**To:** Design. **From:** Engineering manager. **Subject:** six-axis collaborative robot arm, kick-off

Our bench-assembly customers have people and fixtures on one table and no room for a fence. They need a small six-axis collaborative arm that feeds parts, inserts them and drives screws beside an operator. We plan 2,500 a year.

**Work**
- Carries 3 kg at 500 mm reach, with the load's centre up to 50 mm beyond the tool face. Repeats within ±0.05 mm.
- First three joints 180°/s, last three 360°/s. The last joint turns endlessly; the others at least 300° each way, unless the arm meets itself.
- Measures tool forces to 30 N and moments to 10 N m.
- Runs 15,000 hours before overhaul.

**People**
- ISO 10218-1 and ISO/TS 15066.
- Without power it holds its load in any pose, yet a person can push the stretched arm sideways at the tool with 250 N at most.
- At most 12 kg without cable, so that one person can mount it.

**Fits**
- Customers' bench plates: solid, 200 mm square, with four M6 and two 5 mm pins on a 110 mm circle. The cable outlet stays within the plate.
- Tools to ISO 9409-1-50-4-M6, with an eight-pin M8 socket giving 24 V and signals.
- Our control cabinet: 48 V DC, 4 A continuous, 300 W peak, RS-485. It absorbs braking energy. The arm averages 100 W in use.

**Surroundings**
- Indoors, IP54.
- Brakes and electronics can be reached without taking the arm apart.

**How we build**
We are a small-machine builder with our own machine shop. Joints are put together by hand at benches, without heavy presses. Tools that pay only at tens of thousands of arms a year are out.

**Design reasoning**

**1. What the load asks of each joint**

The worst case is the arm stretched level. The link lengths are 243.55 and 213.2 mm. The load's centre lies up to √(85.35² + (92.1 + 50)²) = 166 mm from wrist 1's axis, so the shoulder's lever is 0.62 m.

- Shoulder: 3 kg × 9.81 × 0.62 = 18 N m, plus about 18 N m for the arm's own weight (6.8 kg at 0.27 m, estimated). Total 36 N m.
- Elbow, likewise: about 18 N m.
- Wrist 1: about 6 N m, on a lever of 0.166 m.

The lengths suit the bench. With the tool pointing down at bench level, 500 mm out, shoulder and wrist 1 must stand 402 mm apart, and the links give 457.

**2. Three sizes of joint module**

One module used six times would mean the fewest kinds of part. But three shoulder-sized wrists would add about 3.3 kg at 0.46 m. The shoulder would then need 51 N m, and the arm would pass 12 kg. Six different joints would double the tooling. I choose three sizes:

| Size | Joints | Diameter | Rated / peak |
|---|---|---|---|
| Large | base, shoulder | 90 mm | 40 / 56 N m |
| Medium | elbow | 75 mm | 24 / 28 N m |
| Small | three wrists | 63 mm | 9 / 12 N m |

The upper tube runs 120 mm beside the base axis and the forearm 27 mm, so the tubes pass each other with 33 mm between them. The elbow can therefore fold to 160°.

**3. Gear and motor round a hollow axis**

A planetary reducer with 3 arcminutes of play would give 0.44 mm at 500 mm. A strain wave gear has almost no play, and leaves its middle open for wires. Its flexspline is held and its circular spline drives the output, at 101:1. A crossed roller bearing in the same bought unit carries the tilting load.

The large motor must give 40 / (101 × 0.75) + 0.022 = 0.55 N m, and 0.76 N m at peak. At 180°/s it turns at 3,030 rpm. The wrist motors turn at 6,060 rpm. Frameless 48 V motors sit directly on the hollow shaft. One large joint at peak torque and full speed draws about 0.76 × 317 = 241 W of shaft power, so two can't do so together on 300 W.

**4. A brake that holds, but lets a person push**

A plain spring-applied disc brake needs a coil that pulls off the whole spring force, about 95 N at a large joint even with dry linings (friction 0.35). Instead, a light spring lifts a small pin between the arms of a steel star. The star is gripped between two bronze washers on the motor shaft, so it slips. The solenoid only has to move the pin: it starts with 0.8 N against the spring's 0.3 N. The shoulder's load presses on the pin with 36 / (101 × 0.035) = 10 N, so the motor must first turn the star off it.

Slip at the large joint: 2 × 280 N × 0.12 × 10.5 mm × 101 = 71 N m. With friction and setting at their limits this runs from 53 to 90 N m, against the 36 N m needed. Medium joints hold at least 26 N m and small ones 11.

The price is a small drop before an arm meets the pin: up to 90° / 101 = 0.9° at the shoulder, or 8 mm at 500 mm. Elbow and wrist 1 add theirs.

**5. Reading the output, not only the motor**

Two magnetic rings lie in one plane under the drive board. The outer turns with the motor. The inner sits on a 9 mm tube that brings the output's angle back through the shaft, so gear wind-up is measured. One step of a 19-bit reader is 2π × 500 / 524,288 = 0.006 mm at the tool.

**6. Ten seams that open from outside**

Axial screws outside a 90 mm barrel would need ears about 101 mm across, and inside they would stand among the wiring. Each seam instead has sixteen face teeth for torque and two half clamps with a 30° vee, closed by two tangential screws.

At a large seam the clamp pulls with 11.8 kN on a mean radius of 34.4 mm. In bending alone it opens at 11,800 × 0.0344 / 2 = 203 N m, against (90 + 2) / 0.75 = 123 N m from a brake that slips behind the gear's friction. With 123 N m of torque on the teeth as well, the flanges push apart with 13.3 kN, more than the clamp's pull. Before release tooth friction must be shown to hold them, or the slip be set lower. A key tooth with a pin allows one position only. A rubber ring covers the clamp, and at the six turning seams its lip runs on PTFE.

**7. Tubes and housings**

The upper tube is 66 mm across with a 4 mm wall. A 3 kg load bends it by about 0.04 mm at the tool; a 40 mm tube with that wall would give 0.19 mm. Housings are cast, because the wiring room wraps round the motor's cup as a deep, narrow slot (7 mm wide in the large one), which is slow to mill.

**8. Wires inside**

Outside cables would snag on people and fixtures. Five wires (48 V, return, a twisted data pair and earth) run from board to board through the hollow axes. At the first five joints they twist only between a tie on the cover plate and an anchor on the output side. That free length is 196 mm at the base and 114 mm at wrists 1 and 2, where a full turn gives 360 / 0.114 = 3,160° a metre. Wrist 3 turns endlessly, so it gets a five-circuit slip ring. Fuses follow the thinning wires: 3 A at the elbow, 2 A at each wrist's outlet, 1 A at the tool board.

**9. A tool end that feels**

Four gauged spokes join the tool flange to the arm. Pushed or tilted too hard, the sensor's rim closes a 0.15 mm gap and lands on a ledge of the housing. The tool board reads the gauges and serves the M8 socket.

**10. The foot**

The bench plate is solid, so the cable leaves sideways. The foot is 128 mm across, and the gland ends 83 mm from the base axis.

**Making**

- Housings and elbow corner: A356, gravity die cast on sand cores. At 2,500 to 5,000 a year of each kind, metal moulds pay. Gear, stator and rear bearing seats are bored in one chucking.
- Tubes: 6061, turned; teeth milled.
- Foot: 6061, forged, then turned all over.
- Output flanges and half clamps: 7075, turned.
- Shafts and motor hubs: 42CrMo4, turned; the shafts are ground.
- Caps: PC-ABS, injection moulded with draft.
- Seam rings: NBR, compression moulded. Slide rings: PTFE, turned.
- Cover plates: 5052 sheet, cut flat.
- Bought: gear units, motors, bearings, seals, solenoids, encoder rings and readers, slip ring, gauges, connectors, warning labels.

**Assembly and service**

1. Bond the rear bearing and stator into the housing.
2. Press the rotor's shaft in, with a sleeve under the bearing's inner ring. Add the bearing plate.
3. Press the gear on with the shaft's tail on an anvil, so no force passes the balls. Screw it down.
4. From the cap end fit pin, spacer, star, washers, spring and shim. Screw on the motor hub, measure the slip, and change the shim if needed.
5. Add the output flange with its tube, then the output hub, board, cover plate and warning label.
6. Build up from the foot, threading wires and closing each seam.
7. Plug in the wires and fit the caps.

With a cap off, the brake can be freed by pressing its plunger, and the cover plate unscrews to reach the board. With the board out and both hubs unscrewed, the clutch lifts out. Before a brake is freed or its drive board is taken out, the arm must be held up or propped: without the board's plunger the spring can lift the pin's head clear of the star, and nothing else carries the shoulder's 36 N m. A yellow label on the cover plate beside each plunger, 14 × 8 mm, therefore says PROP ARM FIRST.

**Check against the brief**

- 3 kg at 500 mm: met on static torque at the elbow, 18 of 24 N m, and at wrist 1, 6 of 9. At the shoulder 36 of 40 isn't proof while the arm's weight is estimated: it must be worked out from the parts.
- ±0.05 mm: to be tested.
- Joint speeds: motors are chosen for them; to be tested under load. Where the closing elbow could trap a hand, it may have to stay below 180°/s.
- Range: met. ±360° against 300°, the elbow ±160° where wrist 2 meets the upper tube, the last joint endless. On a bench, the bench itself blocks part of the shoulder's turn. There are no end stops, so the controller must keep the limits.
- 30 N and 10 N m: to be tested. A full 3 kg load weighs 29 N and uses up nearly all the force range; if 30 N must be read on top of it, spokes and gauges need a range of 59 N.
- 15,000 hours: to be tested. The wrist wires are one doubt, as their twist is near what such wires bear; if they fail, wrists 1 and 2 must stop at 300°, or 2,630° a metre. The life of the gears' thin ball bearings has to be worked out from the duty.
- ISO 10218-1 and ISO/TS 15066: to be tested. A hand fits between the folded tubes, so safety there rests on force limits. At 0.1 m from its axis the elbow's peak torque presses with 28 / 0.1 = 280 N, and ISO/TS 15066 allows a hand 140 N. So before release the controller needs a safety-rated limit, which it does not have yet: while the elbow closes, its torque may exceed what weight and motion call for by 5 N m at most, and beyond that it stops and backs off. A hand comes no closer to the axis than the elbow's barrel, 37.5 mm out, where this presses with 5 / 0.0375 = 133 N. Whether the limit can be told from gear friction, and how far the fold must slow for it to act in time, is to be tested.
- Holding without power: met, with at least 53, 26 and 11 N m against 36, 18 and 6, after the small drop.
- Push of 250 N: 123 / 0.5 = 246 N with gear friction, too close to count as met; to be tested, and the brake reshimmed if it takes more. Closer in, it takes more.
- 12 kg: met, about 10.3 kg.
- Bench plate: met, M6 and pins on 110 mm, gland at 83 of 100 mm. Tool face: met, four M6 on 50 mm. Tool socket: met, M8, eight pins, 24 V.
- Cabinet: 48 V and RS-485 met. Peaks hold only if the controller shares out the 300 W. The 100 W average, 2.1 of the 4 A, is to be tested.
- IP54: to be tested.
- Access: met for the brakes and the six drive boards, through the caps. Missed for the tool board, which can be reached only by opening the last seam. Before release the tool end must let it be reached with that seam closed. A sealed opening has to be worked out for a board 40 mm across with the gauge leads soldered to it, in a housing that also carries the tool. The model still lacks this access.
- No heavy presses: not shown. The force of the press fits, up to 0.03 mm on 14 mm, has to be worked out.

design.py (build123d, millimetres) builds the pieces and their assembly, and ends with product, the parts list, where each made piece names the folder of its shop programs. Its other words: bodies: what moves as one, the first standing still; joins: how the copies of a body hold; joints: a tree, each at 0 in the pose drawn; stops: copies that meet at the end of a range; couples: gears, screws, belts and cables; springs: their two ends; order: each copy with the way it comes from, and how far; show: about six seconds of the product at work; stands: false if it is held, hung or bolted down; mounted: what a wall, door or bench holds; carries: the load of its use; yearly: how many are made in a year; spec: the ratings, loads, sizes and flows of such a product; drives: what moves each axis; tools: tool points with their payload; harnesses: wires and cables with their ends, holds and runs, cut to length; tolerances: datums, sizes and fits that matter, by piece. Part 1 of 3:

FILE: design.py
"""Six-axis collaborative arm: 3 kg payload, 500 mm reach, built from three sizes of closed joint module."""

from dataclasses import dataclass, replace
from functools import cache
from math import cos, hypot, radians, sin, sqrt, tan
from typing import NamedTuple

from build123d import *


# ---------------------------------------------------------------- axes
SHOULDER_HEIGHT, UPPER_ARM, FOREARM = 151.85, 243.55, 213.2
WRIST_1, WRIST_2, WRIST_3 = 131.05, 85.35, 92.1
FOREARM_OFFSET = 27
POSE = (0, -143, 106, -53, -36, 180)  # the controller's angles, base to wrist 3
# Wrist 3 is endless. The elbow's module turns 360 each way, but at about 160 the arm meets itself, so its range ends there
LIMITS = (360, 360, 160, 360, 360, None)
RATIO = 101  # 200 and 202 teeth, flexspline held
EFFICIENCY, DRAG = 0.75, 0.022  # of the gear; N m on the motor, from two lip seals (0.014) and from bearings and seam ring (0.008)


class Thread(NamedTuple):
    d: float
    pitch: float
    head: float = 0  # ISO 4762
    clear: float = 0
    counterbore: float = 0

    @property
    def core(thread):
        return thread.d - thread.pitch


M2, M2_5, M3 = Thread(2, 0.4, 3.8, 2.2, 4.2), Thread(2.5, 0.45, 4.5, 2.7, 4.8), Thread(3, 0.5, 5.5, 3.2, 5.8)
M4, M6 = Thread(4, 0.7, 7, 4.5, 8), Thread(6, 1, 10, 6.6, 11)

# ---------------------------------------------------------------- sizes that all modules share
WALL, RIB, POST_WIDTH, PIN_POST_WIDTH, POST_SEAT = 3, 3, 7, 9, 10
LEAD_WINDOW, LEAD_ANGLE = 10, -16  # where the motor leads leave the stator's cup
RIB_ANGLES = (90, 150, 210, 240, 270)
POST_ANGLES = (60, 180, 300)  # from the port
CROTCH, BLEND = 2.5, 0.45  # the blend of barrel and port: its radius in the crotch, its share of the radius at the sides
PRESS, BOND, SLIP, THREAD_PLAY = 0.03, 0.04, 0.01, 0.04  # on diameter: interference, glue gap, and play of a ground seat and a fine thread
PILOT, PLATE_PLAY = 0.03, 0.1  # play of a spigot, and of the bearing plate, which centres on the cam before it is screwed down
LEAD_IN = 0.3

RIM_SLOPE, CAP_WALL, CAP_DRAFT, CAP_INSET, CAP_CROWN = 15, 2, 2.5, 1.5, 1
BEAD, BEAD_TOP, BEAD_EDGE, BEAD_DRAFT, SKIRT, SKIRT_PLAY, NOTCH = 1.7, 3.4, 1.2, 0.75, 1, 0.55, 6.6
GASKET, GASKET_SQUEEZED, SEALING_WASHER = 3, 2, (3.1, 6, 0.5)

TEETH, FLANK, KEY_TOOTH, TIP_GAP = 16, 30, 2, 0.2  # face coupling; the key tooth is wider
KEY_HOLLOW = 3  # its flanks stand 0.25 off the key tooth's, so that only the fifteen like teeth bear
KEY_PIN, KEY_PIN_PROUD, KEY_HOLE = (1.5, 6), 2.5, 1.7  # turned wrong, the flanges stand too far apart for the clamp to go on
RING_WALL, RING_PROUD, SLIDE_RING = 1, 0.25, 0.8
RING_GRIP, RING_LIP = 0.3, 0.5  # how far the seam ring is stretched by the clamp, and its lips are pressed back
CLAMP_GAP, CLAMP_PLAY, HEAD_PLAY = 2, 0.25, 0.5  # between the halves, beside them, and round the screw heads

FLANGE_FLOOR, FLANGE_PILOT = 1, 3
CORD, GROOVE_WIDTH, GROOVE_DEPTH, GROOVE_Z = 1, 1.3, 0.8, 0.7  # the O-rings that close the gear's grease room
ANCHOR, ANCHOR_FOOT, ANCHOR_AT, ANCHOR_SCREW = (7, 5, 5.5), 1.5, (11, 5.5), 5  # the tie anchor on the output flange, and its screw
SHAFT_NOSE, CAM_SEAT, SHAFT_FLATS, SHAFT_BORE, BEARING_WIDTH, SEAL_WIDTH, SEAL_SECTION = 12, 14, 16, 10, 5, 3, 3
SHAFT_THREAD, TUBE_THREAD = Thread(17, 0.5), Thread(9, 0.5)  # for the two encoder hubs
WINDING_STEP, WINDING_GAP = 1.2, 0.5  # from the stack to the potted winding heads, and from these to the walls
WAVES, WAVE_GAP, BEARING_WAVE, BEARING_WAVE_FREE = 3, 1.2, 0.3, 2  # the bearings' wave washers work at the height WAVE_GAP
ARM_BEARING, WRIST_BEARING = (6803, 17, 26, BEARING_WIDTH), (6802, 15, 24, BEARING_WIDTH)  # number, bore, outside, width
TAIL_BEARING, TAIL_RELIEF = (679, 9, 14, 4.5), (12.6, 0.6)  # centres the encoder tube; the relief clears its inner ring
REAR_JOURNAL, REAR_BEARING_R, TAIL_BORE = ARM_BEARING[1] / 2, ARM_BEARING[2] / 2, TAIL_BEARING[2]
TUBE, TUBE_BORE, TUBE_HEAD, LIP, HUB_LIP = TAIL_BEARING[1], 7, 14, 0.8, 0.5
GUIDE_SEAT, GUIDE_BORE, GUIDE_LENGTH, GUIDE_COLLAR = 8, 6.2, 3, 1.2
GROMMET_BEND, GROMMET_COLLAR, GROMMET_TONGUE = 5, 1.5, 3.8  # radius of its mouth, height on the cover plate, width under the tie

# Heights above the deck, the machined level of the posts
BOSS_TOP, BRAKE_SEAT, WASHER, STAR, HUB_Z, TAIL_BEARING_Z = 1.5, 2, 1.2, 1, 5.7, 0.3
STAR_Z = BRAKE_SEAT + WASHER
BRAKE_WAVE_Z = STAR_Z + STAR + WASHER
BRAKE_WAVE_BORE, BRAKE_WAVE_FITTED, BRAKE_WAVE_FREE, BRAKE_WAVE_TURNS, BRAKE_WAVES = 20.5, 2.5, 4.2, 3, 4
SHIM, SHIM_Z = (20, 28, 0.5), BRAKE_WAVE_Z + BRAKE_WAVE_FITTED  # DIN 988
SHAFT_TOP, OUTPUT_HUB_Z, TUBE_TOP, MAGNET_Z, OUTPUT_HUB_TOP, BOARD_Z = 9.2, 10.2, 10.8, 11.3, 14.8, 16
THREAD_TOP, THREAD_CLEAR = {SHAFT_THREAD: 7.7, TUBE_THREAD: 8.5}, 0.7  # both end in a pilot of their core size; male and female run on past each other
OUTPUT_HUB_NOSE, OUTPUT_HUB_FLATS, SPANNER_HOLE, SPANNER_CIRCLE, SPACER_D = 12.6, 13, 1.5, 11.3, 22
MAGNET, READER, BOARD, COVER, CAP_STANDOFF, STUD = 1.5, 2.6, 1.6, 1.5, 5, 6
MOTOR_RING, OUTPUT_RING = (13.5, 18.5), (7, 12.3)  # radii
READER_RADII = (16.2, 9.9)  # motor, output
WASHER_D, STAR_BORE, STAR_HUB, STAR_ROOT, STAR_TIP, STAR_FILLET = 27, 17.2, 22.5, 5, 1.5, 8
PIN_ANGLE, PIN, PIN_HEAD, PIN_STEM, PIN_TAIL, PIN_HOLE, STROKE = 120, 4, 7, 2, 14, 20, 2
PIN_Z = STAR_Z - 0.5
SPRING_D, SPRING_WIRE, SPRING_COILS, SPRING_FREE = 3.6, 0.25, 10, 12  # 0.3 N with the brake shut, 0.5 N open; pin and plunger weigh 0.04 N
SPRING_FITTED = PIN_HOLE + PIN_Z - PIN_TAIL
SOLENOID, SOLENOID_SCREWS, PLUNGER_HOLE, PUSH_ROD, ARMATURE, POLE_Z = (10, 12, 16), 8.6, 4, 6, 4, 7
BOARD_HOLE, COVER_HOLE, SHAFT_PLUG_ANGLE, TIE_RADIUS = 12, 11, 240, 10.5
LABEL, LABEL_AT = (14, 8, 0.2), (-7, 12)  # the warning on the cover plate, and its middle as seen from the brake's plunger
SLIP_RING_SCREWS, SLIP_RING_ANGLE, SLIP_RING_FLANGE, SLEEVE = 8.5, 150, 1.2, (5, 8.5, GUIDE_LENGTH)


@dataclass(eq=False)
class Size:
    """A joint module. Its z runs from the output seam to the cap, its x to the port. Round sizes are radii."""

    name: str
    r: float
    cross: float  # output seam to the port's axis
    port: float  # axis to the port's seam
    rim: float  # port's axis to the middle of the sloping rim
    cap: float  # port's axis to the top of the cap
    cap_edge: float
    post: float  # circle of the cap screws
    ring: float  # width of the seam ring
    # coupling
    lip: float
    neck: float
    lip_edge: float
    tooth: float
    clamp_screw: tuple  # thread, length, distance from the axis, seat
    # gear
    gear: int
    flex: float
    gear_r: float
    flange: float
    spline: float
    race: float
    roller: float  # diameter
    roller_circle: float
    brim: float
    plate: float
    screw: Thread
    flange_screw: tuple  # length, circle, seat
    flange_screws: int
    gear_screw: tuple  # length, circle, count
    # motor and head
    stator: float
    rotor: float
    stack: float
    winding: float
    rotor_seat: float
    bearing: tuple  # the front one
    standoff: float
    plug: str
    star_arms: int
    brake_wave: tuple  # thickness, force
    rated: float
    peak: float
    speed: float
    amps: float

    def __post_init__(s):
        s.half, s.bore, s.top = s.ring / 2, s.neck - WALL, s.cross + s.cap
        s.face = TIP_GAP - s.tooth / 2
        s.mouth = s.half + SLIDE_RING
        s.clamp_r = s.r + RING_PROUD - RING_WALL
        s.spline_top = s.flange + s.spline
        s.brim_z = s.spline_top + s.race
        s.plate_z = s.brim_z + s.brim
        s.roller_z, s.brim_r = s.brim_z - 1.4 * s.roller, s.roller_circle + 0.5
        s.flange_holes_end = s.flange_screw[2] + s.flange_screw[0] + 2 * s.screw.pitch
        s.flange_seal, s.brim_seal = round(4 * (s.flex + 0.1 - GROOVE_DEPTH)) / 2, round(2 * s.brim_r + 1.6)  # bores of the O-rings
        s.shoulder = s.plate_z + s.plate
        s.gear_seat = s.spline_top + 0.5
        s.teeth_z = s.flange + FLANGE_PILOT + 0.5
        s.nose_seal_z = s.flange + FLANGE_PILOT - SEAL_WIDTH
        s.front_bearing_z = s.shoulder - BEARING_WIDTH
        s.shaft_seal_z = s.front_bearing_z - WAVE_GAP - SEAL_WIDTH
        s.floor = s.shoulder + 3 * s.screw.d + 1
        s.stack_z = s.shoulder + WINDING_GAP + s.winding
        s.stack_top = s.stack_z + s.stack
        s.rear_wall = s.stack_top + s.winding + WINDING_GAP
        s.deck = s.rear_wall + BEARING_WIDTH
        s.board_top = s.deck + BOARD_Z + BOARD
        s.cover_z = s.board_top + s.standoff
        s.notch_z = s.cover_z + COVER + CAP_STANDOFF + CAP_WALL
        s.journal, s.bearing_r = s.bearing[1] / 2, s.bearing[2] / 2
        s.pin = s.stator + WALL
        s.window = (*polar(s.stator + 1, LEAD_ANGLE), s.stack_top + 1)
        s.board_r = s.r - WALL - 0.7
        s.board_flat = s.board_r - 6.5
        out, beside = (7, 9.5) if s.plug == "VH" else (4.8, 7)
        s.sockets = {"shaft": polar(s.board_r - out - 2, SHAFT_PLUG_ANGLE), "port": (s.board_flat - out, beside), "motor": (s.board_flat - out, -beside)}


def polar(r, angle):
    return r * cos(radians(angle)), r * sin(radians(angle))


LARGE = Size("Large", r=45, cross=66, port=54, rim=36, cap=56, cap_edge=7, post=37.5, ring=7.5,
             lip=36.8, neck=34.9, lip_edge=1.6, tooth=1.4, clamp_screw=(M3, 16, 39.9, 8),
             gear=20, flex=25.7, gear_r=42, flange=7, spline=10.5, race=14, roller=3, roller_circle=33.2, brim=3, plate=3.5,
             screw=M3, flange_screw=(18, 30, 4), flange_screws=16, gear_screw=(25, 39, 12),
             stator=32, rotor=19, stack=21, winding=5, rotor_seat=10, bearing=ARM_BEARING, standoff=16, plug="VH",
             star_arms=4, brake_wave=(0.5, 280), rated=40, peak=56, speed=180, amps=4.2)
MEDIUM = Size("Medium", r=37.5, cross=55, port=45.5, rim=31.5, cap=50, cap_edge=8, post=30.5, ring=7.5,
              lip=29.6, neck=27.7, lip_edge=1.6, tooth=1.4, clamp_screw=(M3, 16, 32.6, 7),
              gear=17, flex=21.9, gear_r=35, flange=6, spline=9.5, race=11, roller=2.5, roller_circle=27.2, brim=2.5, plate=3,
              screw=M2_5, flange_screw=(16, 24.4, 3.5), flange_screws=16, gear_screw=(20, 32.4, 8),
              stator=25, rotor=15, stack=17, winding=4.5, rotor_seat=10, bearing=ARM_BEARING, standoff=10, plug="XH",
              star_arms=4, brake_wave=(0.4, 140), rated=24, peak=28, speed=180, amps=2.5)
SMALL = Size("Small", r=31.5, cross=47, port=WRIST_2 - 47, rim=28, cap=47, cap_edge=7, post=24.5, ring=6.5,
             lip=24.8, neck=23.2, lip_edge=1.3, tooth=1, clamp_screw=(M2_5, 12, 27.2, 6.5),
             gear=14, flex=18, gear_r=29, flange=5, spline=9, race=8.5, roller=2, roller_circle=22.7, brim=2, plate=2.5,
             screw=M2, flange_screw=(14, 20.3, 2.7), flange_screws=8, gear_screw=(16, 26.8, 8),
             stator=19, rotor=12, stack=14, winding=3, rotor_seat=9.5, bearing=WRIST_BEARING, standoff=10, plug="XH",
             star_arms=3, brake_wave=(0.3, 60), rated=9, peak=12, speed=360, amps=2.25)
CORNER_RISE, CORNER_PORT, CORNER_WALL = LARGE.cross + LARGE.port - MEDIUM.cross - FOREARM_OFFSET, 47, 3.5
LONG_NECK = replace(SMALL, port=WRIST_1 - FOREARM_OFFSET - SMALL.cross)  # the housing of wrist 2
SIZES = (LARGE, LARGE, MEDIUM, SMALL, SMALL, SMALL)

# ---------------------------------------------------------------- links
UPPER_TUBE = dict(ends=(LARGE, MEDIUM), length=UPPER_ARM - LARGE.port - MEDIUM.port, r=33, flares=(12, 5))
FOREARM_TUBE = dict(ends=(SMALL, SMALL), length=FOREARM - CORNER_PORT - SMALL.port, r=27, flares=(4.5, 4.5))
TUBE_WALL, TUBE_COLLAR = 4, 2.5

FOOT_R, FOOT_RIM, FOOT_NECK, FOOT_HEIGHT = 64, 16, 76, SHOULDER_HEIGHT - LARGE.cross
BOLT_CIRCLE, POCKET_FLOOR, POCKET_R, POCKET_ANGLE = 55, 20, 7, 80
FOOT_ROOM, FOOT_CEILING, FOOT_PIN, FOOT_PIN_DEPTH = 41, 70, 5, 8
LID_R, LID, LID_RECESS, LID_SCREWS = 50, 1.5, 4, 46
LID_SEAL, LID_SEAL_ROOM = (83, 1.5), 1.15  # O-ring, and the depth of its rebate
GLAND, GLAND_Z, GLAND_Y, GLAND_SEAT, GLAND_LENGTH, CABLE = 16, 18, 59, 30, 24, 7.5  # the seat takes a 19 mm socket spanner
GLAND_THREAD = Thread(GLAND, 1.5, 22, 16.5, GLAND_SEAT)
EARTH_POINTS = EARTH_AT, SCREEN_AT, BOND_AT = [polar(36, angle) for angle in (180, 0, -40)]  # the cable's earth and screen, and the arm's earth
EARTH_LUG, LOCK_WASHER, EARTH_SCREW, TIE_MOUNT, TIE_MOUNT_Z = 0.8, (4.3, 8, 0.5), 8, (12, 4.2), 34
EARTH_STACK = EARTH_LUG + LOCK_WASHER[2]  # a serrated washer bites into each lug, and into a spot of the foot that is left bare

TOOL_FACE = WRIST_3 - SMALL.cross
TOOL_R, TOOL_CIRCLE, TOOL_RECESS, TOOL_DEPTH, TOOL_PIN, TOOL_PIN_DEPTH = 31.5, 25, 31.5, 6.2, 6, 6  # ISO 9409-1-50-4-M6
TOOL_SPIGOT, TOOL_GAP, SOCKET_Z, SOCKET_FLAT, SOCKET = 7, 1.7, 13, 30.5, 8
TOOL_BACK = TOOL_FACE - TOOL_SPIGOT - TOOL_GAP
TOOL_SEAM_Z, TOOL_SEAM = 20, (0.4, 0.3, 0.2)  # the fine line round the tool housing: width, depth, and the chamfer of its edges
WEB_Z, SENSOR_Z, SPOKE_TOP, SENSOR_TOP = 23, 26.5, 31.5, 32.9
TOOL_THREAD, RING_PILOT, DOWEL, DOWEL_CIRCLE = 8, 0.9, (3, 8), 7  # the blind M6 holes have 8 of full thread; two dowels carry the torque
DOWEL_SLIP = 3.02  # a stock oversize reamer: the dowels are pressed into the sensor body, and slide into the housing
SENSOR_R, SENSOR_RING, SENSOR_HUB, SENSOR_PILOT, SENSOR_GAP = 29, 22, 10, 3, 0.5
STOP_R, STOP_GAP, STOP_TOLERANCE = 27, 0.15, 0.012  # beyond its range the sensor's rim comes down on a ledge of the housing
SEAL_SEAT_R, SEAL_SEAT_DEPTH, SEAL_LIP = 30.3, 2.5, 0.3  # the sensor seal's seat, and how far its lip is bent
SPOKE, LEAF, LEAF_SLOT, GAUGE_CIRCLE, GAUGE = 4, (17.6, 18.8), (2, 14), 13.8, (5, 3.4, 0.3)
HUB_SCREWS, RING_SCREWS, RING_SEAT, TOOL_POSTS, LEAD_HOLE = 6.5, 25.5, 29.7, 15.8, 5

# ---------------------------------------------------------------- nets, from pin 1
BUS, PHASES = ("+48V", "GND", "BUS_A", "BUS_B", "PE"), ("U", "V", "W")
FUSED_IN, FUSED_OUT = "+48V_IN", "+48V_OUT"  # ahead of the elbow's fuse, and behind a wrist's
TOOL_NETS = ("AI2", "AI3", "DI1", "DI0", "+V_TOOL", "DO1", "DO0", "GND")
TOOL_BUS_PLUG, TOOL_IO_PLUG = (-8.5, 0), (0.5, 0)
GAUGE_PADS, GAUGE_PAD_ANGLE, GAUGE_LEAD_HOLE = ((-0.8, -0.8), (0.8, -0.8), (0.8, 0.8), (-0.8, 0.8)), -22, 2.5


def bus_nets(s, socket):
    return {(MEDIUM, "port"): FUSED_IN, (SMALL, "shaft"): FUSED_OUT}.get((s, socket), BUS[0]), *BUS[1:]


def plug_series(s, socket):
    """A wrist's fused outlet has a pitch of 2 and its inlet one of 2.5, so neither takes the other's plug."""
    return "PH" if (s, socket) == (SMALL, "shaft") else s.plug


def gauge_nets(k):
    return f"S{k}A", "+3V3A", "GND", f"S{k}B"


# ---------------------------------------------------------------- helpers
ROUND = "round"
FLIP = Rot(180, 0, 0)
UP = (Align.CENTER, Align.CENTER, Align.MIN)
DOWN = (Align.CENTER, Align.CENTER, Align.MAX)


def half_section(points):
    """A sketch in the XZ plane through corners (r, z), (r, z, chamfer) or (r, z, radius, ROUND)."""
    with BuildSketch(Plane.XZ) as section:
        Polygon(*[p[:2] for p in points], align=None)
        for r, z, size, *rounded in (p for p in points if len(p) > 2):
            corner = section.vertices().sort_by_distance((r, z))[0]
            fillet(corner, size) if rounded else chamfer(corner, size)
    return section.sketch


def turned(points):
    with BuildPart() as body:
        revolve(half_section(points), Axis.Z)
    return body.part


def ring_profile(inner, outer, z0, z1):
    return [(inner, z0), (outer, z0), (outer, z1), (inner, z1)]


def circle_of(r, count, start=0):
    return [polar(r, start + 360 * k / count) for k in range(count)]


def hole_depth(thread, grip):
    """Full-diameter depth of a blind tapped hole, for a screw that goes in by grip."""
    return grip + 3.2 * thread.pitch


# ---------------------------------------------------------------- the toothed coupling of every seam
def lip_profile(s, z=0, way=1):
    """From the bore round the lip to the neck, for a piece that lies on that side of its seam at z."""
    root = s.lip_edge + (s.lip - s.neck) * tan(radians(FLANK))
    return [(r, z + way * h) for r, h in ((s.bore, s.face), (s.lip, s.face), (s.lip, s.lip_edge), (s.neck, root), (s.neck, s.half))]


@cache
def face_teeth(s, key):
    root = s.tooth / tan(radians(FLANK))
    with BuildPart() as teeth:
        for k in range(TEETH):
            with BuildSketch(Rot(0, 0, 360 * k / TEETH) * Plane.YZ.offset(s.bore - 2).location):
                crest = [(0, -s.tooth / 2)] if k else [(-key / 2, -s.tooth / 2), (key / 2, -s.tooth / 2)]
                Polygon((crest[0][0] - root, s.tooth / 2), *crest, (crest[-1][0] + root, s.tooth / 2), align=None)
            extrude(amount=s.lip - s.bore + 3)
    return teeth.part


def key_pin_place(s):
    """The tip of the pin that stands in the key tooth."""
    return Pos(s.bore + WALL / 2, 0, -s.tooth / 2 - KEY_PIN_PROUD)


@cache
def tooth_gaps(s):
    with BuildPart() as gaps:
        Cylinder(s.lip + 0.5, s.tooth)
        Cylinder(s.bore - 1, s.tooth, mode=Mode.SUBTRACT)
        split(bisect_by=Plane.XY.offset(s.face - TIP_GAP / 2))
        add(face_teeth(s, KEY_TOOTH), mode=Mode.SUBTRACT)
        with Locations(key_pin_place(s)):
            Cylinder(KEY_PIN[0] / 2, KEY_PIN[1], align=UP)
    return gaps.part


@cache
def hollows(s):
    with BuildPart() as room:
        add(face_teeth(s, KEY_HOLLOW))
        with Locations(key_pin_place(s) * Pos(0, 0, -0.5)):
            Cylinder(KEY_HOLE / 2, KEY_PIN_PROUD + 1, align=UP)
    return FLIP * room.part


def clamp_profile(s):
    side, inner, bottom = s.half - CLAMP_PLAY, s.neck + 0.3, s.lip + 0.2
    wide, narrow = (s.lip_edge + (s.lip - r) * tan(radians(FLANK)) for r in (inner, bottom))
    return [(inner, -side), (s.clamp_r, -side), (s.clamp_r, side), (inner, side),
            (inner, wide), (bottom, narrow), (bottom, -narrow), (inner, -wide)]


# The vee takes MoS2 paste (friction 0.15) and the teeth stay dry. M3 is tightened to 1.8 N m and M2.5 to 1.1, which draws the flanges together
# with 11.8 and 8.7 kN. The seams then lift at 203, 161 and 98 N m; slipping brakes put 90, 70 and 39 on them at most
@cache
def make_half_clamp(s):
    """One end is tapped, and the other seats a screw head between two webs, so both halves are alike."""
    thread, length, offset, seat = s.clamp_screw
    with BuildPart() as clamp:
        revolve(half_section(clamp_profile(s)), Axis.Z)
        split(bisect_by=Plane.YZ.offset(CLAMP_GAP / 2))
        with BuildSketch(Plane.YZ.offset(seat)), Locations((offset, 0)):
            Circle((thread.head + HEAD_PLAY) / 2)
            Rectangle(thread.head, thread.head - HEAD_PLAY, align=(Align.MIN, Align.CENTER))
        extrude(amount=s.r, mode=Mode.SUBTRACT)
        with BuildSketch(Plane.YZ), Locations((offset, 0)):
            Circle(thread.clear / 2)
        extrude(amount=seat, mode=Mode.SUBTRACT)
        with BuildSketch(Plane.YZ), Locations((-offset, 0)):
            Circle(thread.d / 2)
        extrude(amount=hole_depth(thread, length - seat), mode=Mode.SUBTRACT)
    return clamp.part


@cache
def make_seam_ring(s):
    """As moulded. A lip on each edge seals on a shoulder, or runs on the slide ring."""
    edge = [(s.clamp_r - RING_GRIP, s.half), (s.clamp_r + 0.2, s.half + RING_LIP), (s.r - LEAD_IN, s.half), (s.r + RING_PROUD, s.half)]
    return turned([*((r, -z) for r, z in edge), *edge[::-1]])


def slide_ring_profile(s):
    seat, end = s.gear_r + 0.04, s.mouth + 2.5
    return [(s.gear_r - 1.5, s.half), (s.r - 0.1, s.half), (s.r - 0.1, s.mouth), (seat, s.mouth), (seat, end, LEAD_IN), (s.gear_r - 1.5, end)]


@cache
def make_slide_ring(s):
    return turned(slide_ring_profile(s))


# ---------------------------------------------------------------- housings and caps
def port_seam(s):
    """The port's seam; z points out of the port."""
    return Location(Plane((s.port, 0, s.cross), x_dir=(0, 0, 1), z_dir=(1, 0, 0)))


def rim_plane(s, lift=0):
    return Plane(Pos(0, 0, s.cross + s.rim + lift / cos(radians(RIM_SLOPE))) * Rot(0, -RIM_SLOPE, 0))


def tee(s, stock=0):
    """The skin: barrel and port of one diameter, in a blend that is tight in the crotch and fades at the sides."""
    r, side = s.r, BLEND * s.r
    flare = 2 * (r + CROTCH - side)
    with BuildPart() as barrel:
        Cylinder(r, 4 * r, rotation=(0, 0, 180))
        with BuildSketch(Plane.XZ):
            Polygon((0, -side), (2 * r, -side - flare), (2 * r, side + flare), (0, side), align=None)
        extrude(amount=2 * r, both=True, mode=Mode.SUBTRACT)
    with BuildPart() as port:
        Cylinder(r, 2 * (s.port - s.half + stock), rotation=(0, 90, 0))
        with BuildSketch(Plane.XZ):
            Polygon((side, 0), (side + 2 * flare, -4 * r), (side + 2 * flare, 4 * r), align=None)
        extrude(amount=2 * r, both=True, mode=Mode.INTERSECT)
    skin = [*barrel.faces().filter_by(GeomType.CYLINDER), *barrel.faces().filter_by(Axis.Z),
            *port.faces().filter_by(GeomType.CYLINDER), *port.faces().filter_by(Axis.X)]
    quarter = (1, sqrt(0.5), 1)
    for y in (r, -r):
        for up in (1, -1):
            net = [[(h, v, up * (h + f)), (h, v, up * h), (h + f, v, up * h)] for h, v, f in ((r, 0, CROTCH), (r, y, CROTCH), (0, y, side))]
            skin.append(Face.make_bezier_surface(net, [[a * b for b in quarter] for a in quarter]))
        arcs = [Edge.make_tangent_arc((side, y, 0), (-1, 0, 0), (0, y, z)) for z in (side, -side)]
        skin.append(Face(Wire([Edge.make_line((0, y, -side), (0, y, side)), *arcs])))
    return Pos(0, 0, s.cross) * Solid(Shell(skin)).fix()


def gear_room_profile(s, stock=0):
    """Seats of gear, stator and rear bearing, bored in one chucking"""
    seat = REAR_BEARING_R + PILOT / 2
    steps = [(s.gear_r + LEAD_IN, s.mouth), (s.gear_r, s.mouth + LEAD_IN), (s.gear_r, s.shoulder), (s.stator, s.shoulder, 0.5),
             (s.stator, s.stack_top), (s.stator - 0.7, s.stack_top), (s.stator - 0.7, s.rear_wall), (seat, s.rear_wall, LEAD_IN),
             (seat, s.deck), (REAR_BEARING_R - 1.3, s.deck), (REAR_BEARING_R - 1.3, s.deck + BOSS_TOP + 3)]
    return [(0, s.mouth - stock), *((r - stock, z - stock, *edge) for r, z, *edge in steps), (0, steps[-1][1] - stock)]


def wiring_room(s, stock=0):
    """The cored room round the motor's cup, open to cap and port, less ribs and posts"""
    cup, shell, boss, lid = s.stator + WALL, s.r - WALL, REAR_BEARING_R + 2.5, s.rear_wall + WALL
    port = Plane((s.port - s.half - WALL, 0, s.cross), z_dir=(-1, 0, 0))
    with BuildPart() as room:
        with BuildSketch(port):
            Circle(shell - 0.3)
        extrude(amount=port.origin.X)
        split(bisect_by=Plane.XY.offset(s.floor))
        if port.origin.X > s.r + 5:
            with BuildSketch(port):
                Circle(shell - 0.3)
            extrude(amount=port.origin.X - s.r)
        with BuildSketch(port.offset(port.origin.X - s.r)):
            Circle(s.bore)
        extrude(amount=s.r - s.port - 2)
        Cylinder(cup + 3, s.top, align=UP, mode=Mode.SUBTRACT)
        revolve(half_section([(cup, s.floor, 2, ROUND), (shell, s.floor, 2, ROUND), (shell, s.top), (0, s.top), (0, s.deck + BOSS_TOP + stock),
                              (boss, s.deck + BOSS_TOP + stock), (boss, lid, 1.5, ROUND), (cup, lid, 2.5, ROUND)]), Axis.Z)
        for angles, width, top in ((RIB_ANGLES, RIB, lid - 3), (POST_ANGLES, POST_WIDTH, s.deck + 1), ((PIN_ANGLE,), PIN_POST_WIDTH, s.deck + 1)):
            with BuildSketch(Plane.XY.offset(top)), Locations([Rot(0, 0, a) * Pos(s.stator - 0.5, 0) for a in angles]):
                Rectangle(s.r - s.stator - 1, width, align=(Align.MIN, Align.CENTER))
            extrude(amount=s.floor - top, mode=Mode.SUBTRACT)
    return room.part


def housing_body(s, stock=0):
    """The housing without holes and hollows; with stock, as it is cast."""
    lip = ring_profile(s.bore, s.lip + stock, s.face - stock, s.half) if stock else [*lip_profile(s), (s.bore, s.half)]
    with BuildPart() as body:
        add(tee(s, stock))
        split(bisect_by=rim_plane(s, stock), keep=Keep.BOTTOM)
        split(bisect_by=Plane.XY.offset(s.mouth - stock))
        add(port_seam(s) * FLIP * turned(lip))
        add(wiring_room(s, stock), mode=Mode.SUBTRACT)
        revolve(half_section(gear_room_profile(s, stock)), Axis.Z, mode=Mode.SUBTRACT)
    return body.part


def gear_holes(s):
    return circle_of(s.gear_screw[1], s.gear_screw[2], 180 / s.gear_screw[2])


def gear_grip(s):
    return s.gear_seat + s.gear_screw[0] - s.shoulder


def posts(s):
    return [polar(s.post, a) for a in POST_ANGLES]


def post_seat(s):
    """From where to where the cutter runs that faces a post."""
    return REAR_BEARING_R + 2.7 + POST_SEAT / 2, s.r - WALL - 0.1 - POST_SEAT / 2


@cache
def make_housing(s):
    inner, outer = post_seat(s)
    with BuildPart() as housing:
        add(housing_body(s))
        add(port_seam(s) * FLIP * hollows(s), mode=Mode.SUBTRACT)
        with BuildSketch(Plane.XY.offset(s.deck)), Locations([Rot(0, 0, a) * Pos((inner + outer) / 2, 0) for a in (*POST_ANGLES, PIN_ANGLE)]):
            SlotCenterToCenter(outer - inner, POST_SEAT)
        extrude(amount=2, mode=Mode.SUBTRACT)
        with Locations((0, 0, s.shoulder)), Locations(gear_holes(s)):
            Cylinder(s.screw.d / 2, hole_depth(s.screw, gear_grip(s)), align=UP, mode=Mode.SUBTRACT)
        with Locations((0, 0, s.deck)):
            with Locations(posts(s)):
                Cylinder(M3.d / 2, hole_depth(M3, STUD), align=DOWN, mode=Mode.SUBTRACT)
            with Locations(polar(s.pin, PIN_ANGLE)):
                Cylinder(PIN / 2, PIN_HOLE, align=DOWN, mode=Mode.SUBTRACT)
        with Locations(s.window):  # open to the cap, so that the leads come straight through as the stator goes in
            Cylinder(LEAD_WINDOW / 2, s.deck + BOSS_TOP - s.window[2], align=UP, mode=Mode.SUBTRACT)
    return housing.part


def cap_dome(s, inset):
    """The crowned, drafted body of a cap, so far inside its skin."""
    r, top, low = s.r - CAP_INSET - inset, s.top - inset, s.cross + s.rim - s.r / 2
    edge = top - CAP_CROWN
    with BuildPart() as dome:
        with BuildSketch(Plane.XZ) as section:
            with BuildLine():
                Polyline((r, edge), (r + (edge - low) * tan(radians(CAP_DRAFT)), low), (0, low), (0, top))
                TangentArc((0, top), (r, edge), tangent=(1, 0))
            make_face()
            fillet(section.vertices().sort_by_distance((r, edge))[0], s.cap_edge - inset)
        revolve(axis=Axis.Z)
    return dome.part


def cap_notches(s, grow):
    with BuildPart() as notches:
        with BuildSketch(Plane.XY.offset(s.notch_z - grow)), PolarLocations(s.post + 6, len(POST_ANGLES), POST_ANGLES[0]):
            SlotCenterToCenter(12, NOTCH + 2 * grow)
        extrude(amount=10, taper=-3)
    return notches.part


def cap_bead(s, beyond, lift):
    """A drafted drum, so far beyond the barrel at the middle of the rim, up to a plane above the rim."""
    draft, middle = tan(radians(BEAD_DRAFT)), s.cross + s.rim
    with BuildPart() as bead:
        Cone(s.r + beyond + draft * middle, s.r + beyond - draft * (s.top - middle), s.top, align=UP)
        split(bisect_by=rim_plane(s, lift), keep=Keep.BOTTOM)
    return bead.part


def cap_outside(s):
    with BuildPart() as cap:
        add(cap_bead(s, BEAD, BEAD_TOP))
        fillet(cap.edges().filter_by(GeomType.ELLIPSE), BEAD_EDGE)
        add(cap_dome(s, 0))
        if s is SMALL:  # a low rib under the far screw, and a pad beside it
            for angle, width, top in ((180, 7, s.notch_z - 3), (159, 10, s.notch_z - 9)):
                add(cap_dome(s, -0.4) & Rot(0, 0, angle) * Pos(0, -width / 2) * Solid.make_box(s.r + 2, width, top))
        add(cap_notches(s, 0), mode=Mode.SUBTRACT)
        split(bisect_by=rim_plane(s, -SKIRT))
    return cap.part


def cap_inside(s):
    with BuildPart() as room:
        add(cap_bead(s, SKIRT_PLAY, GASKET_SQUEEZED))
        add(cap_dome(s, CAP_WALL) - cap_notches(s, CAP_WALL))
    return room.part


@cache
def make_cap(s):
    with BuildPart() as cap:
        add(cap_outside(s))
        add(cap_inside(s), mode=Mode.SUBTRACT)
        with Locations((0, 0, s.notch_z)), Locations(posts(s)):
            Hole(1.7, CAP_WALL)
    return cap.part


def gasket_outline(s):
    with BuildSketch() as outline:
        for r, mode in ((s.r, Mode.ADD), (s.r - WALL - 0.1, Mode.SUBTRACT)):
            Ellipse(r / cos(radians(RIM_SLOPE)), r, mode=mode)
    return outline.sketch


@cache
def make_cap_gasket(s):
    with BuildPart() as gasket:
        extrude(gasket_outline(s), GASKET)
    return gasket.part


# ---------------------------------------------------------------- output side
def flange_holes(s):
    return circle_of(s.flange_screw[1], s.flange_screws, 180 / TEETH)


def output_flange_profile(s):
    top, pilot, seal = s.flange + FLANGE_PILOT, s.flex + 0.1 - PILOT / 2, SHAFT_NOSE / 2 + SEAL_SECTION
    return [*lip_profile(s)[:-1], (s.neck, s.flange, LEAD_IN), (pilot, s.flange), (pilot, top, LEAD_IN), (seal, top, LEAD_IN), (seal, s.nose_seal_z),
            (TUBE_HEAD / 2, s.nose_seal_z, LEAD_IN), (TUBE_HEAD / 2, FLANGE_FLOOR + LIP), (GUIDE_SEAT / 2, FLANGE_FLOOR + LIP),
            (GUIDE_SEAT / 2, FLANGE_FLOOR), (s.bore, FLANGE_FLOOR)]


@cache
def make_output_flange(s):
    with BuildPart() as flange:
        revolve(half_section(output_flange_profile(s)), Axis.Z)
        revolve(half_section(ring_profile(s.flange_seal / 2, s.neck, s.flange + GROOVE_Z, s.flange + GROOVE_Z + GROOVE_WIDTH)), Axis.Z, mode=Mode.SUBTRACT)
        add(tooth_gaps(s), mode=Mode.SUBTRACT)
        with Locations(flange_holes(s)):
            Hole(s.screw.counterbore / 2, s.flange_screw[2])
            Hole(s.screw.clear / 2)
        with Locations((*ANCHOR_AT, FLANGE_FLOOR)):
            Hole(M2_5.d / 2, hole_depth(M2_5, ANCHOR_SCREW - ANCHOR_FOOT))
    return flange.part


def threaded_end(s, thread, top):
    """The outside of a tail that takes an encoder hub, from the thread's end up: the pilot centres the hub, and the end face stops it."""
    pilot, end = (thread.core - PILOT) / 2, s.deck + THREAD_TOP[thread]
    return [((thread.d - THREAD_PLAY) / 2, end - 0.2), (pilot, end), (pilot, s.deck + top, 0.2)]


def encoder_tube_profile(s):
    """The head is pressed into the flange up to its face. Head, face and the tail bearing's seat are ground in one holding."""
    r, head, low, guide = (TUBE - SLIP) / 2, (TUBE_HEAD + PRESS) / 2, FLANGE_FLOOR + LIP, FLANGE_FLOOR + GUIDE_LENGTH + 0.1
    seat_end = s.deck + TAIL_BEARING_Z + TAIL_BEARING[3]
    return [(GUIDE_SEAT / 2, low), (head, low, LEAD_IN), (head, s.nose_seal_z), (r, s.nose_seal_z, 0.4, ROUND), (r, seat_end), ((TUBE - THREAD_PLAY) / 2, seat_end + LEAD_IN),
            *threaded_end(s, TUBE_THREAD, TUBE_TOP), (TUBE_BORE / 2, s.deck + TUBE_TOP), (TUBE_BORE / 2, guide), (GUIDE_SEAT / 2, guide)]


@cache
def make_encoder_tube(s):
    """Brings the output's angle back to the board, and keeps the wires off the motor shaft."""
    return turned(encoder_tube_profile(s))


def cable_guide_profile():
    bore, seat = GUIDE_BORE / 2, GUIDE_SEAT / 2 - 0.05
    return [(bore + 0.05, -GUIDE_LENGTH), (seat - 0.04, -GUIDE_LENGTH, LEAD_IN), (seat, 0), (5.4, 0), (5.4, GUIDE_COLLAR), (bore, GUIDE_COLLAR, 1.5, ROUND)]


@cache
def make_cable_guide():
    return turned(cable_guide_profile())


@cache
def make_tie_anchor():
    """A saddle for a cable tie, beside the screw at its origin."""
    length, width, height = ANCHOR
    with BuildPart() as anchor:
        Box(length, 2 * ANCHOR_AT[1] - width, ANCHOR_FOOT, align=UP)
        with Locations((0, ANCHOR_AT[1])):
            Box(length, width, height, align=UP)
            with Locations((0, 0, height - 2.7)):
                Box(3.5, width, 1.4, align=UP, mode=Mode.SUBTRACT)
        fillet(anchor.edges().filter_by(Axis.Y).group_by(Axis.Z)[-1], 1)
        Hole(M2_5.clear / 2)
    return anchor.part


# ---------------------------------------------------------------- the bought gear unit, without its teeth
# The gear sets are catalogue sizes; their rings are to the robot maker's drawing, 6 to 12 smaller across than the catalogue's
# The rollers run above the ends of the tapped holes, with 1.5 or more of steel between a raceway and any hole
@cache
def make_circular_spline(s):
    with BuildPart() as spline:
        revolve(half_section([(s.flex + 0.1, s.flange, 0.4), (s.neck, s.flange, LEAD_IN), (s.neck, s.spline_top), (s.flex + 0.1, s.spline_top)]), Axis.Z)
        with Locations(flange_holes(s)):
            Hole(s.screw.clear / 2)
    return spline.part


def raceway(s, play):
    """The ring of crossed rollers is drawn as one with the inner ring"""
    r, middle, roller = s.roller_circle + play, s.roller_z, s.roller / sqrt(2)
    return [(r, middle - roller), (r + roller, middle), (r, middle + roller), (r, s.brim_z)]


@cache
def make_roller_inner_ring(s):
    with BuildPart() as ring:
        revolve(half_section([(s.flex + 0.5, s.spline_top), (s.roller_circle, s.spline_top), *raceway(s, 0), (s.flex + 0.5, s.brim_z)]), Axis.Z)
        with Locations(flange_holes(s)):
            Hole(s.screw.d / 2, s.flange_holes_end)
    return ring.part


@cache
def make_roller_outer_ring(s):
    r = s.gear_r - PILOT / 2
    with BuildPart() as ring:
        revolve(half_section([(s.roller_circle + 0.03, s.gear_seat), *raceway(s, 0.03), (r, s.brim_z), (r, s.gear_seat, LEAD_IN)]), Axis.Z)
        with Locations(gear_holes(s)):
            Hole(s.screw.clear / 2)
    return ring.part


@cache
def make_flexspline(s):
    r, inner, wall, free = s.gear_r - PILOT / 2, s.flex - 0.7, 0.35, s.plate_z - 0.8
    with BuildPart() as hat:
        revolve(half_section([(inner, s.teeth_z), (s.flex, s.teeth_z), (s.flex, s.spline_top), (inner + wall, s.spline_top + 1),
                              (inner + wall, free - wall, 0.7, ROUND), (s.brim_r, free - wall), (s.brim_r, s.brim_z), (r, s.brim_z),
                              (r, s.plate_z, LEAD_IN), (s.brim_r, s.plate_z), (s.brim_r, free), (inner, free, 1, ROUND)]), Axis.Z)
        groove = s.brim_seal / 2 + CORD
        revolve(half_section(ring_profile(groove - GROOVE_WIDTH, groove, s.plate_z - GROOVE_DEPTH, s.plate_z)), Axis.Z, mode=Mode.SUBTRACT)
        with Locations(gear_holes(s)):
            Hole(s.screw.clear / 2)
    return hat.part


@cache
def make_wave_generator(s):
    """The oval cam and its thin ball bearing are drawn as one round piece"""
    r, low, top = s.flex - 0.75, s.teeth_z, s.spline_top
    with BuildPart() as cam:
        revolve(half_section([(CAM_SEAT / 2, low), (r, low, LEAD_IN), (r, top, LEAD_IN), (10, top), (10, top + 2), (CAM_SEAT / 2, top + 2, LEAD_IN)]), Axis.Z)
        for z in (low, top):
            revolve(half_section(ring_profile(0.78 * r, 0.93 * r, z - 1, z + 1)), Axis.Z, mode=Mode.SUBTRACT)
    return cam.part


# ---------------------------------------------------------------- motor
def bearing_plate_profile(s):
    """The front bearing slides in, and is bonded where its wave washer preloads both bearings."""
    seat = s.bearing_r + PILOT / 2
    r, hub, seal, low = s.gear_r - PLATE_PLAY / 2, s.bearing_r + 2.5, s.journal + SEAL_SECTION, s.shaft_seal_z - 1
    return [(s.journal + 1, low), (hub, low, 0.5), (hub, s.plate_z, 1, ROUND), (r, s.plate_z), (r, s.shoulder, 0.5),
            (seat, s.shoulder, LEAD_IN), (seat, s.front_bearing_z - WAVE_GAP), (seal, s.front_bearing_z - WAVE_GAP, LEAD_IN),
            (seal, s.shaft_seal_z), (s.journal + 1, s.shaft_seal_z)]


@cache
def make_bearing_plate(s):
    with BuildPart() as plate:
        revolve(half_section(bearing_plate_profile(s)), Axis.Z)
        with Locations(gear_holes(s)):
            Hole(s.screw.clear / 2)
    return plate.part


def motor_shaft_profile(s):
    """Nose for the seal, stepped below the seat of the cam; front journal, collar, rotor seat, rear journal; tail for brake, hub and tail bearing."""
    bore, front, rear, seat = SHAFT_BORE / 2, s.journal + 0.005, REAR_JOURNAL + 0.005, s.rotor_seat - BOND / 2
    nose, cam, tail, relief = SHAFT_NOSE / 2, (CAM_SEAT + PRESS) / 2, (SHAFT_THREAD.d - THREAD_PLAY) / 2, TAIL_RELIEF[0] / 2
    low, cam_top, floor = s.nose_seal_z + 0.5, s.spline_top + 2, s.deck + TAIL_BEARING_Z
    tail_seat = TAIL_BORE / 2 - 0.005
    track, track_top = s.journal - 0.03, s.front_bearing_z - WAVE_GAP / 2  # the front bearing passes its seal's track without touching it
    return [(bore, low), (nose, low, LEAD_IN), (nose, s.teeth_z), (cam, s.teeth_z, LEAD_IN), (cam, cam_top), (track, cam_top, 0.2), (track, track_top - LEAD_IN),
            (front, track_top), (front, s.shoulder), (s.journal + 1.3, s.shoulder), (s.journal + 1.3, s.stack_z - 2),
            (seat + 0.8, s.stack_z - 2), (seat + 0.8, s.stack_z), (seat, s.stack_z), (seat, s.rear_wall, LEAD_IN), (rear, s.rear_wall),
            (rear, s.deck), (tail, s.deck + LEAD_IN), *threaded_end(s, SHAFT_THREAD, SHAFT_TOP), (tail_seat, s.deck + SHAFT_TOP, LEAD_IN),
            (tail_seat, floor), (relief, floor), (relief, floor - TAIL_RELIEF[1]), (bore, floor - TAIL_RELIEF[1])]


@cache
def make_motor_shaft(s):
    """Two flats on the tail drive the friction washers."""
    with BuildPart() as shaft:
        revolve(half_section(motor_shaft_profile(s)), Axis.Z)
        with Locations((0, 0, s.deck + BOSS_TOP)), PolarLocations(SHAFT_FLATS / 2 + 1, 2):
            Box(2, SHAFT_FLATS, SHAFT_TOP, align=UP, mode=Mode.SUBTRACT)
    return shaft.part


@cache
def make_stator(s):
    """A slotted stack between two potted winding heads."""
    bore, r, head = s.rotor + 0.5, s.stator - BOND / 2, s.stator - WINDING_STEP
    low, top = s.stack_z - s.winding, s.stack_top + s.winding
    with BuildPart() as stator:
        revolve(half_section([(bore, s.stack_z), (bore + 0.8, s.stack_z), (bore + 0.8, low, 1, ROUND), (head, low, 1, ROUND), (head, s.stack_z), (r, s.stack_z),
                              (r, s.stack_top, LEAD_IN), (head, s.stack_top), (head, top, 1, ROUND), (bore + 0.8, top, 1, ROUND),
                              (bore + 0.8, s.stack_top), (bore, s.stack_top)]), Axis.Z)
        with Locations((0, 0, s.stack_z)), PolarLocations(bore, 12):
            Box(1.2, 1.5, s.stack, align=UP, mode=Mode.SUBTRACT)
    return stator.part


@cache
def make_rotor(s):
    """Ten magnets on a steel sleeve."""
    with BuildPart() as rotor:
        revolve(half_section([(s.rotor_seat, s.stack_z, LEAD_IN), (s.rotor, s.stack_z), (s.rotor, s.stack_top), (s.rotor_seat, s.stack_top)]), Axis.Z)
        with Locations((0, 0, s.stack_z)), PolarLocations(s.rotor, 10):
            Box(3, 1, s.stack, align=UP, mode=Mode.SUBTRACT)
    return rotor.part


@cache
def make_bearing_inner(bearing):
    _, bore, outside, width = bearing
    land = bore / 2 + (outside - bore) / 6 - 0.05
    return turned([(bore / 2, 0, 0.3), (land, 0), (land, width), (bore / 2, width, 0.3)])


@cache
def make_bearing_outer(bearing):
    _, bore, outside, width = bearing
    shield = bore / 2 + (outside - bore) / 6
    return turned([(shield, 0), (outside / 2, 0, 0.3), (outside / 2, width, 0.3), (shield, width)])


@cache
def make_shaft_seal(d):
    lip, r = d / 2, d / 2 + SEAL_SECTION
    return turned([(lip + 0.5, 0), (r, 0, 0.3), (r, SEAL_WIDTH, 0.3), (r - 0.9, SEAL_WIDTH), (r - 0.9, 1), (lip + 1.1, 1),
                   (lip + 1.1, SEAL_WIDTH - 0.3), (lip + 0.4, SEAL_WIDTH - 0.3), (lip, SEAL_WIDTH - 0.8), (lip, SEAL_WIDTH - 1.2)])


@cache
def make_ring(bore, outside, thickness):
    """Washers, shims and sleeves."""
    with BuildPart() as ring:
        Cylinder(outside / 2, thickness, align=UP)
        Hole(bore / 2)
    return ring.part


@cache
def make_wave_washer(bore, outside, thickness, height=WAVE_GAP, waves=WAVES):
    swing = (height - thickness) / 2
    rims = [Edge.make_spline([(*polar(d / 2, a / waves), swing * (1 + cos(radians(a)))) for a in range(0, 360 * waves, 90)], periodic=True) for d in (bore, outside)]
    with BuildPart() as washer:
        add(Solid.extrude(Face.make_surface_from_curves(*rims), (0, 0, thickness)))
    return washer.part

# ---------------------------------------------------------------- brake and encoders
def make_brake_wave_washer(s):
    """A wave spring of three turns, crest to crest. Its turns are drawn as closed rings"""
    merge, press = 0.06, 0.1
    pitch = (BRAKE_WAVE_FITTED + 2 * press - merge) / BRAKE_WAVE_TURNS
    with BuildPart() as spring:
        for k in range(BRAKE_WAVE_TURNS):
            inset = 0.2 * (k % 2)
            with Locations(Pos(0, 0, k * pitch - press) * Rot(0, 0, 180 * k / BRAKE_WAVES)):
                add(make_wave_washer(BRAKE_WAVE_BORE + inset, WASHER_D - inset, s.brake_wave[0], pitch + merge, BRAKE_WAVES))
    return spring.part


def brake_spacer_profile():
    bore, foot = REAR_JOURNAL + 0.02, REAR_JOURNAL + 1.3
    return [(bore, 0, 0.2), (foot, 0), (foot, 0.5), (SPACER_D / 2, 0.5, LEAD_IN), (SPACER_D / 2, BRAKE_SEAT), (bore, BRAKE_SEAT)]


@cache
def make_brake_spacer():
    """Stands on the rear bearing's inner ring, and backs the lower friction washer."""
    return turned(brake_spacer_profile())


@cache
def make_friction_washer():
    with BuildPart() as washer:
        Cylinder(WASHER_D / 2, WASHER, align=UP)
        with BuildSketch():
            Circle(STAR_BORE / 2)
            Rectangle(SHAFT_FLATS + 0.1, WASHER_D, mode=Mode.INTERSECT)
        extrude(amount=WASHER, mode=Mode.SUBTRACT)
    return washer.part


def star_outline(s):
    """Light, with tapered arms that spring: stopped from full speed it gives up 0.06 J, with 590 N on the pin and 1300 MPa in an arm at most."""
    root, tip = STAR_HUB / 2, s.pin - PIN_STEM / 2 - 0.6
    flare = (STAR_ROOT + (STAR_ROOT - STAR_TIP) / (tip - root)) / 2
    with BuildSketch() as star:
        Circle(root)
        with PolarLocations(0, s.star_arms, PIN_ANGLE + 180 / s.star_arms):
            Polygon((root - 1, -flare), (tip, -STAR_TIP / 2), (tip, STAR_TIP / 2), (root - 1, flare), align=None)
        fillet([v for v in star.vertices() if hypot(v.X, v.Y) < root + 0.1 and abs(v.Y) > 1e-6], STAR_FILLET)
        fillet([v for v in star.vertices() if hypot(v.X, v.Y) > tip], 0.6)
        Circle(STAR_BORE / 2, mode=Mode.SUBTRACT)
    return star.sketch


@cache
def make_brake_star(s):
    with BuildPart() as star:
        extrude(star_outline(s), STAR)
    return star.part


def brake_pin_profile():
    tail, top = (PIN - 0.05) / 2, BOARD_Z + BOARD - PUSH_ROD - PIN_Z
    return [(0, -PIN_TAIL), (tail, -PIN_TAIL, 0.2), (tail, 0, 0.5, ROUND), (PIN_HEAD / 2, 0), (PIN_HEAD / 2, STROKE, 0.2), (PIN_STEM / 2, STROKE), (PIN_STEM / 2, top, 0.2), (0, top)]


@cache
def make_brake_pin():
    """Its spring holds the head between the star's arms; pushed down, only the stem stands beside them."""
    return turned(brake_pin_profile())


def make_brake_spring():
    return make_ring(SPRING_D - 2 * SPRING_WIRE, SPRING_D, SPRING_FITTED)


@cache
def make_solenoid():
    """Its two solder pins, which pass through the board, are left off"""
    depth, width, height = SOLENOID
    with BuildPart() as frame:
        Box(depth, width, height, align=UP)
        with Locations((0, 0, 3)):
            Box(depth, width - 2, height - 4.2, align=UP, mode=Mode.SUBTRACT)
            Cylinder(depth / 2 - 0.1, height - 4.2, align=UP)
        Hole(PIN_STEM / 2 + 0.03)
        with Locations((0, 0, height)):
            Hole(ARMATURE / 2 + 0.03, height - POLE_Z)
        with GridLocations(0, SOLENOID_SCREWS, 1, 2):
            Hole(M2.d / 2, 4)
    return frame.part


@cache
def make_plunger():
    """A collar stops it under the frame, and the button on top, which a finger can press, after its stroke."""
    rod, face, button = PIN_STEM / 2, POLE_Z + STROKE + 0.1, SOLENOID[2] + STROKE
    return turned([(0, -PUSH_ROD), (1.6, -PUSH_ROD), (1.6, 0), (rod, 0), (rod, face), (ARMATURE / 2, face), (ARMATURE / 2, button),
                   (2.7, button), (2.7, button + 1, 0.3), (0, button + 1)])


def threaded_bore(thread, top):
    """The inside of an encoder hub, from its stop down to its mouth; z = 0 is the deck."""
    end = THREAD_TOP[thread] + THREAD_CLEAR
    return [(thread.core / 2, top), (thread.core / 2, end), (thread.d / 2, end), (thread.d / 2, HUB_Z)]


def motor_hub_profile():
    pilot, r, boss, back = MOTOR_RING[0] - BOND / 2, MOTOR_RING[1], SHIM[0] / 2 - 0.05, SHIM_Z + SHIM[2]
    return [(boss, HUB_Z, LEAD_IN), (boss, back), (r, back, 1), (r, MAGNET_Z), (pilot, MAGNET_Z), (pilot, MAGNET_Z + 1, 0.2), (pilot - 0.8, MAGNET_Z + 1),
            (pilot - 0.8, SHAFT_TOP + HUB_LIP), (TAIL_BORE / 2, SHAFT_TOP + HUB_LIP), (TAIL_BORE / 2, SHAFT_TOP), *threaded_bore(SHAFT_THREAD, SHAFT_TOP)]


@cache
def make_motor_hub():
    """The nut of the brake: a pin spanner screws it down to its lip with 2 N m, while a sleeve spread in the shaft's bore holds against it."""
    with BuildPart() as hub:
        revolve(half_section(motor_hub_profile()), Axis.Z)
        with PolarLocations(SPANNER_CIRCLE, 2):
            Hole(SPANNER_HOLE / 2)
    return hub.part


def output_hub_profile():
    pilot, nose, lip = OUTPUT_RING[0] - BOND / 2, OUTPUT_HUB_NOSE / 2, TUBE_TOP + LIP
    return [(nose, HUB_Z, LEAD_IN), (nose, OUTPUT_HUB_Z), (12, OUTPUT_HUB_Z), (12, MAGNET_Z), (pilot, MAGNET_Z), (pilot, OUTPUT_HUB_TOP, LEAD_IN),
            (GUIDE_SEAT / 2, OUTPUT_HUB_TOP, LEAD_IN), (GUIDE_SEAT / 2, lip), (TUBE_BORE / 2, lip), (TUBE_BORE / 2, TUBE_TOP), *threaded_bore(TUBE_THREAD, TUBE_TOP)]


@cache
def make_output_hub():
    """Screwed onto the encoder tube by two flats, with 0.3 N m."""
    with BuildPart() as hub:
        revolve(half_section(output_hub_profile()), Axis.Z)
        with Locations((0, 0, MAGNET_Z + MAGNET)), PolarLocations(OUTPUT_HUB_FLATS / 2 + 1, 2):
            Box(2, OUTPUT_HUB_FLATS, OUTPUT_HUB_TOP, align=UP, mode=Mode.SUBTRACT)
    return hub.part


@cache
def make_magnet_ring(radii):
    return turned([(radii[0], 0, LEAD_IN), *ring_profile(*radii, 0, MAGNET)[1:]])


@cache
def make_block(length, width, height):
    """Encoder readers, strain gauges and warning labels."""
    with BuildPart() as block:
        Box(length, width, height, align=UP)
    return block.part


# ---------------------------------------------------------------- board and cover plate
def solenoid_place(s):
    return Rot(0, 0, PIN_ANGLE) * Pos(s.pin, 0)


def drive_board_holes(s):
    """(x, y, diameter)"""
    screws = [(solenoid_place(s) * Pos(0, y)).position for y in (-SOLENOID_SCREWS / 2, SOLENOID_SCREWS / 2)]
    return [(0, 0, BOARD_HOLE), (*polar(s.pin, PIN_ANGLE), PLUNGER_HOLE), *((*p, M3.clear) for p in posts(s)), *((p.X, p.Y, M2.clear) for p in screws)]


def drive_board_outline(s):
    """The flat lets the wires up from the port."""
    with BuildSketch() as outline:
        Circle(s.board_r)
        split(bisect_by=Plane.YZ.offset(s.board_flat), keep=Keep.BOTTOM)
    return outline.sketch


@cache
def make_drive_board(s):
    with BuildPart() as board:
        extrude(drive_board_outline(s), BOARD)
        for x, y, d in drive_board_holes(s):
            with Locations((x, y)):
                Hole(d / 2)
    return board.part


def cover_edge(s):
    """Where the cover plate ends, short of the plugs at the port."""
    return s.sockets["port"][0] - 6


def cover_outline(s):
    inward = (Align.MIN, Align.CENTER)
    with BuildSketch() as plate:
        Circle(s.post + 3.3)
        with Locations((cover_edge(s), 0)):
            Rectangle(s.r, 2 * posts(s)[0][1] - 9, align=inward, mode=Mode.SUBTRACT)
        with Locations(solenoid_place(s) * Pos(-SOLENOID[0] / 2 - 1, 0)):
            Rectangle(s.r, SOLENOID[1] + 2, align=inward, mode=Mode.SUBTRACT)
        with Locations(Rot(0, 0, SHAFT_PLUG_ANGLE) * Pos(hypot(*s.sockets["shaft"]) - 6, 0)):
            Rectangle(s.r, 2 * s.sockets["port"][1] + 2, align=inward, mode=Mode.SUBTRACT)
        fillet(plate.vertices(), 1)
        Circle(COVER_HOLE / 2, mode=Mode.SUBTRACT)
        with Locations(posts(s)):
            Circle(M3.clear / 2, mode=Mode.SUBTRACT)
        with Locations(Rot(0, 0, SHAFT_PLUG_ANGLE) * Pos(TIE_RADIUS, 0)), GridLocations(0, 6, 1, 2):  # slots for a cable tie
            SlotOverall(4, 1.8, mode=Mode.SUBTRACT)
        if s is SMALL:
            with PolarLocations(SLIP_RING_SCREWS, 2, SLIP_RING_ANGLE):
                Circle(M2.clear / 2, mode=Mode.SUBTRACT)
    return plate.sketch


@cache
def make_cover_plate(s):
    with BuildPart() as plate:
        extrude(cover_outline(s), COVER)
    return plate.part


def grommet_place(s):
    return Pos(0, 0, s.cover_z + COVER) * Rot(0, 0, SHAFT_PLUG_ANGLE)


def grommet_profile():
    bore, seat, low = GUIDE_BORE / 2, COVER_HOLE / 2 - 0.05, GROMMET_COLLAR - GROMMET_BEND - 0.5
    collar = bore + GROMMET_BEND + 0.4
    return [(bore, low), (seat - 0.6, low, LEAD_IN), (seat - 0.03, -COVER), (seat, 0), (collar, 0), (collar, GROMMET_COLLAR), (bore, GROMMET_COLLAR, GROMMET_BEND, ROUND)]


@cache
def make_cover_grommet():
    """A polished bell mouth that turns the wires from the axis onto its tongue, where the tie holds both; z = 0 is the top of the cover plate."""
    with BuildPart() as grommet:
        revolve(half_section(grommet_profile()), Axis.Z)
        with BuildSketch(), Locations((TIE_RADIUS, 0)):
            Rectangle(4.6, GROMMET_TONGUE)
        extrude(amount=GROMMET_COLLAR)
        fillet(grommet.faces().sort_by(Axis.X)[-1].edges().filter_by(Axis.Z), 1)
    return grommet.part


SLIP_RING_DEPTH = SMALL.standoff + COVER - 1


def make_slip_ring_case():
    """Hangs in the cover plate of wrist 3; z = 0 is the top of that plate."""
    with BuildPart() as case:
        with BuildSketch():
            SlotCenterToCenter(2 * SLIP_RING_SCREWS, 5, rotation=SLIP_RING_ANGLE)
            Circle(COVER_HOLE / 2 + 0.7)
        extrude(amount=SLIP_RING_FLANGE)
        Cylinder(COVER_HOLE / 2 - 0.1, SLIP_RING_DEPTH, align=DOWN)
        Cylinder(2.55, SLIP_RING_DEPTH, align=DOWN, mode=Mode.SUBTRACT)
        with PolarLocations(SLIP_RING_SCREWS, 2, SLIP_RING_ANGLE):
            Hole(M2.clear / 2)
    return case.part
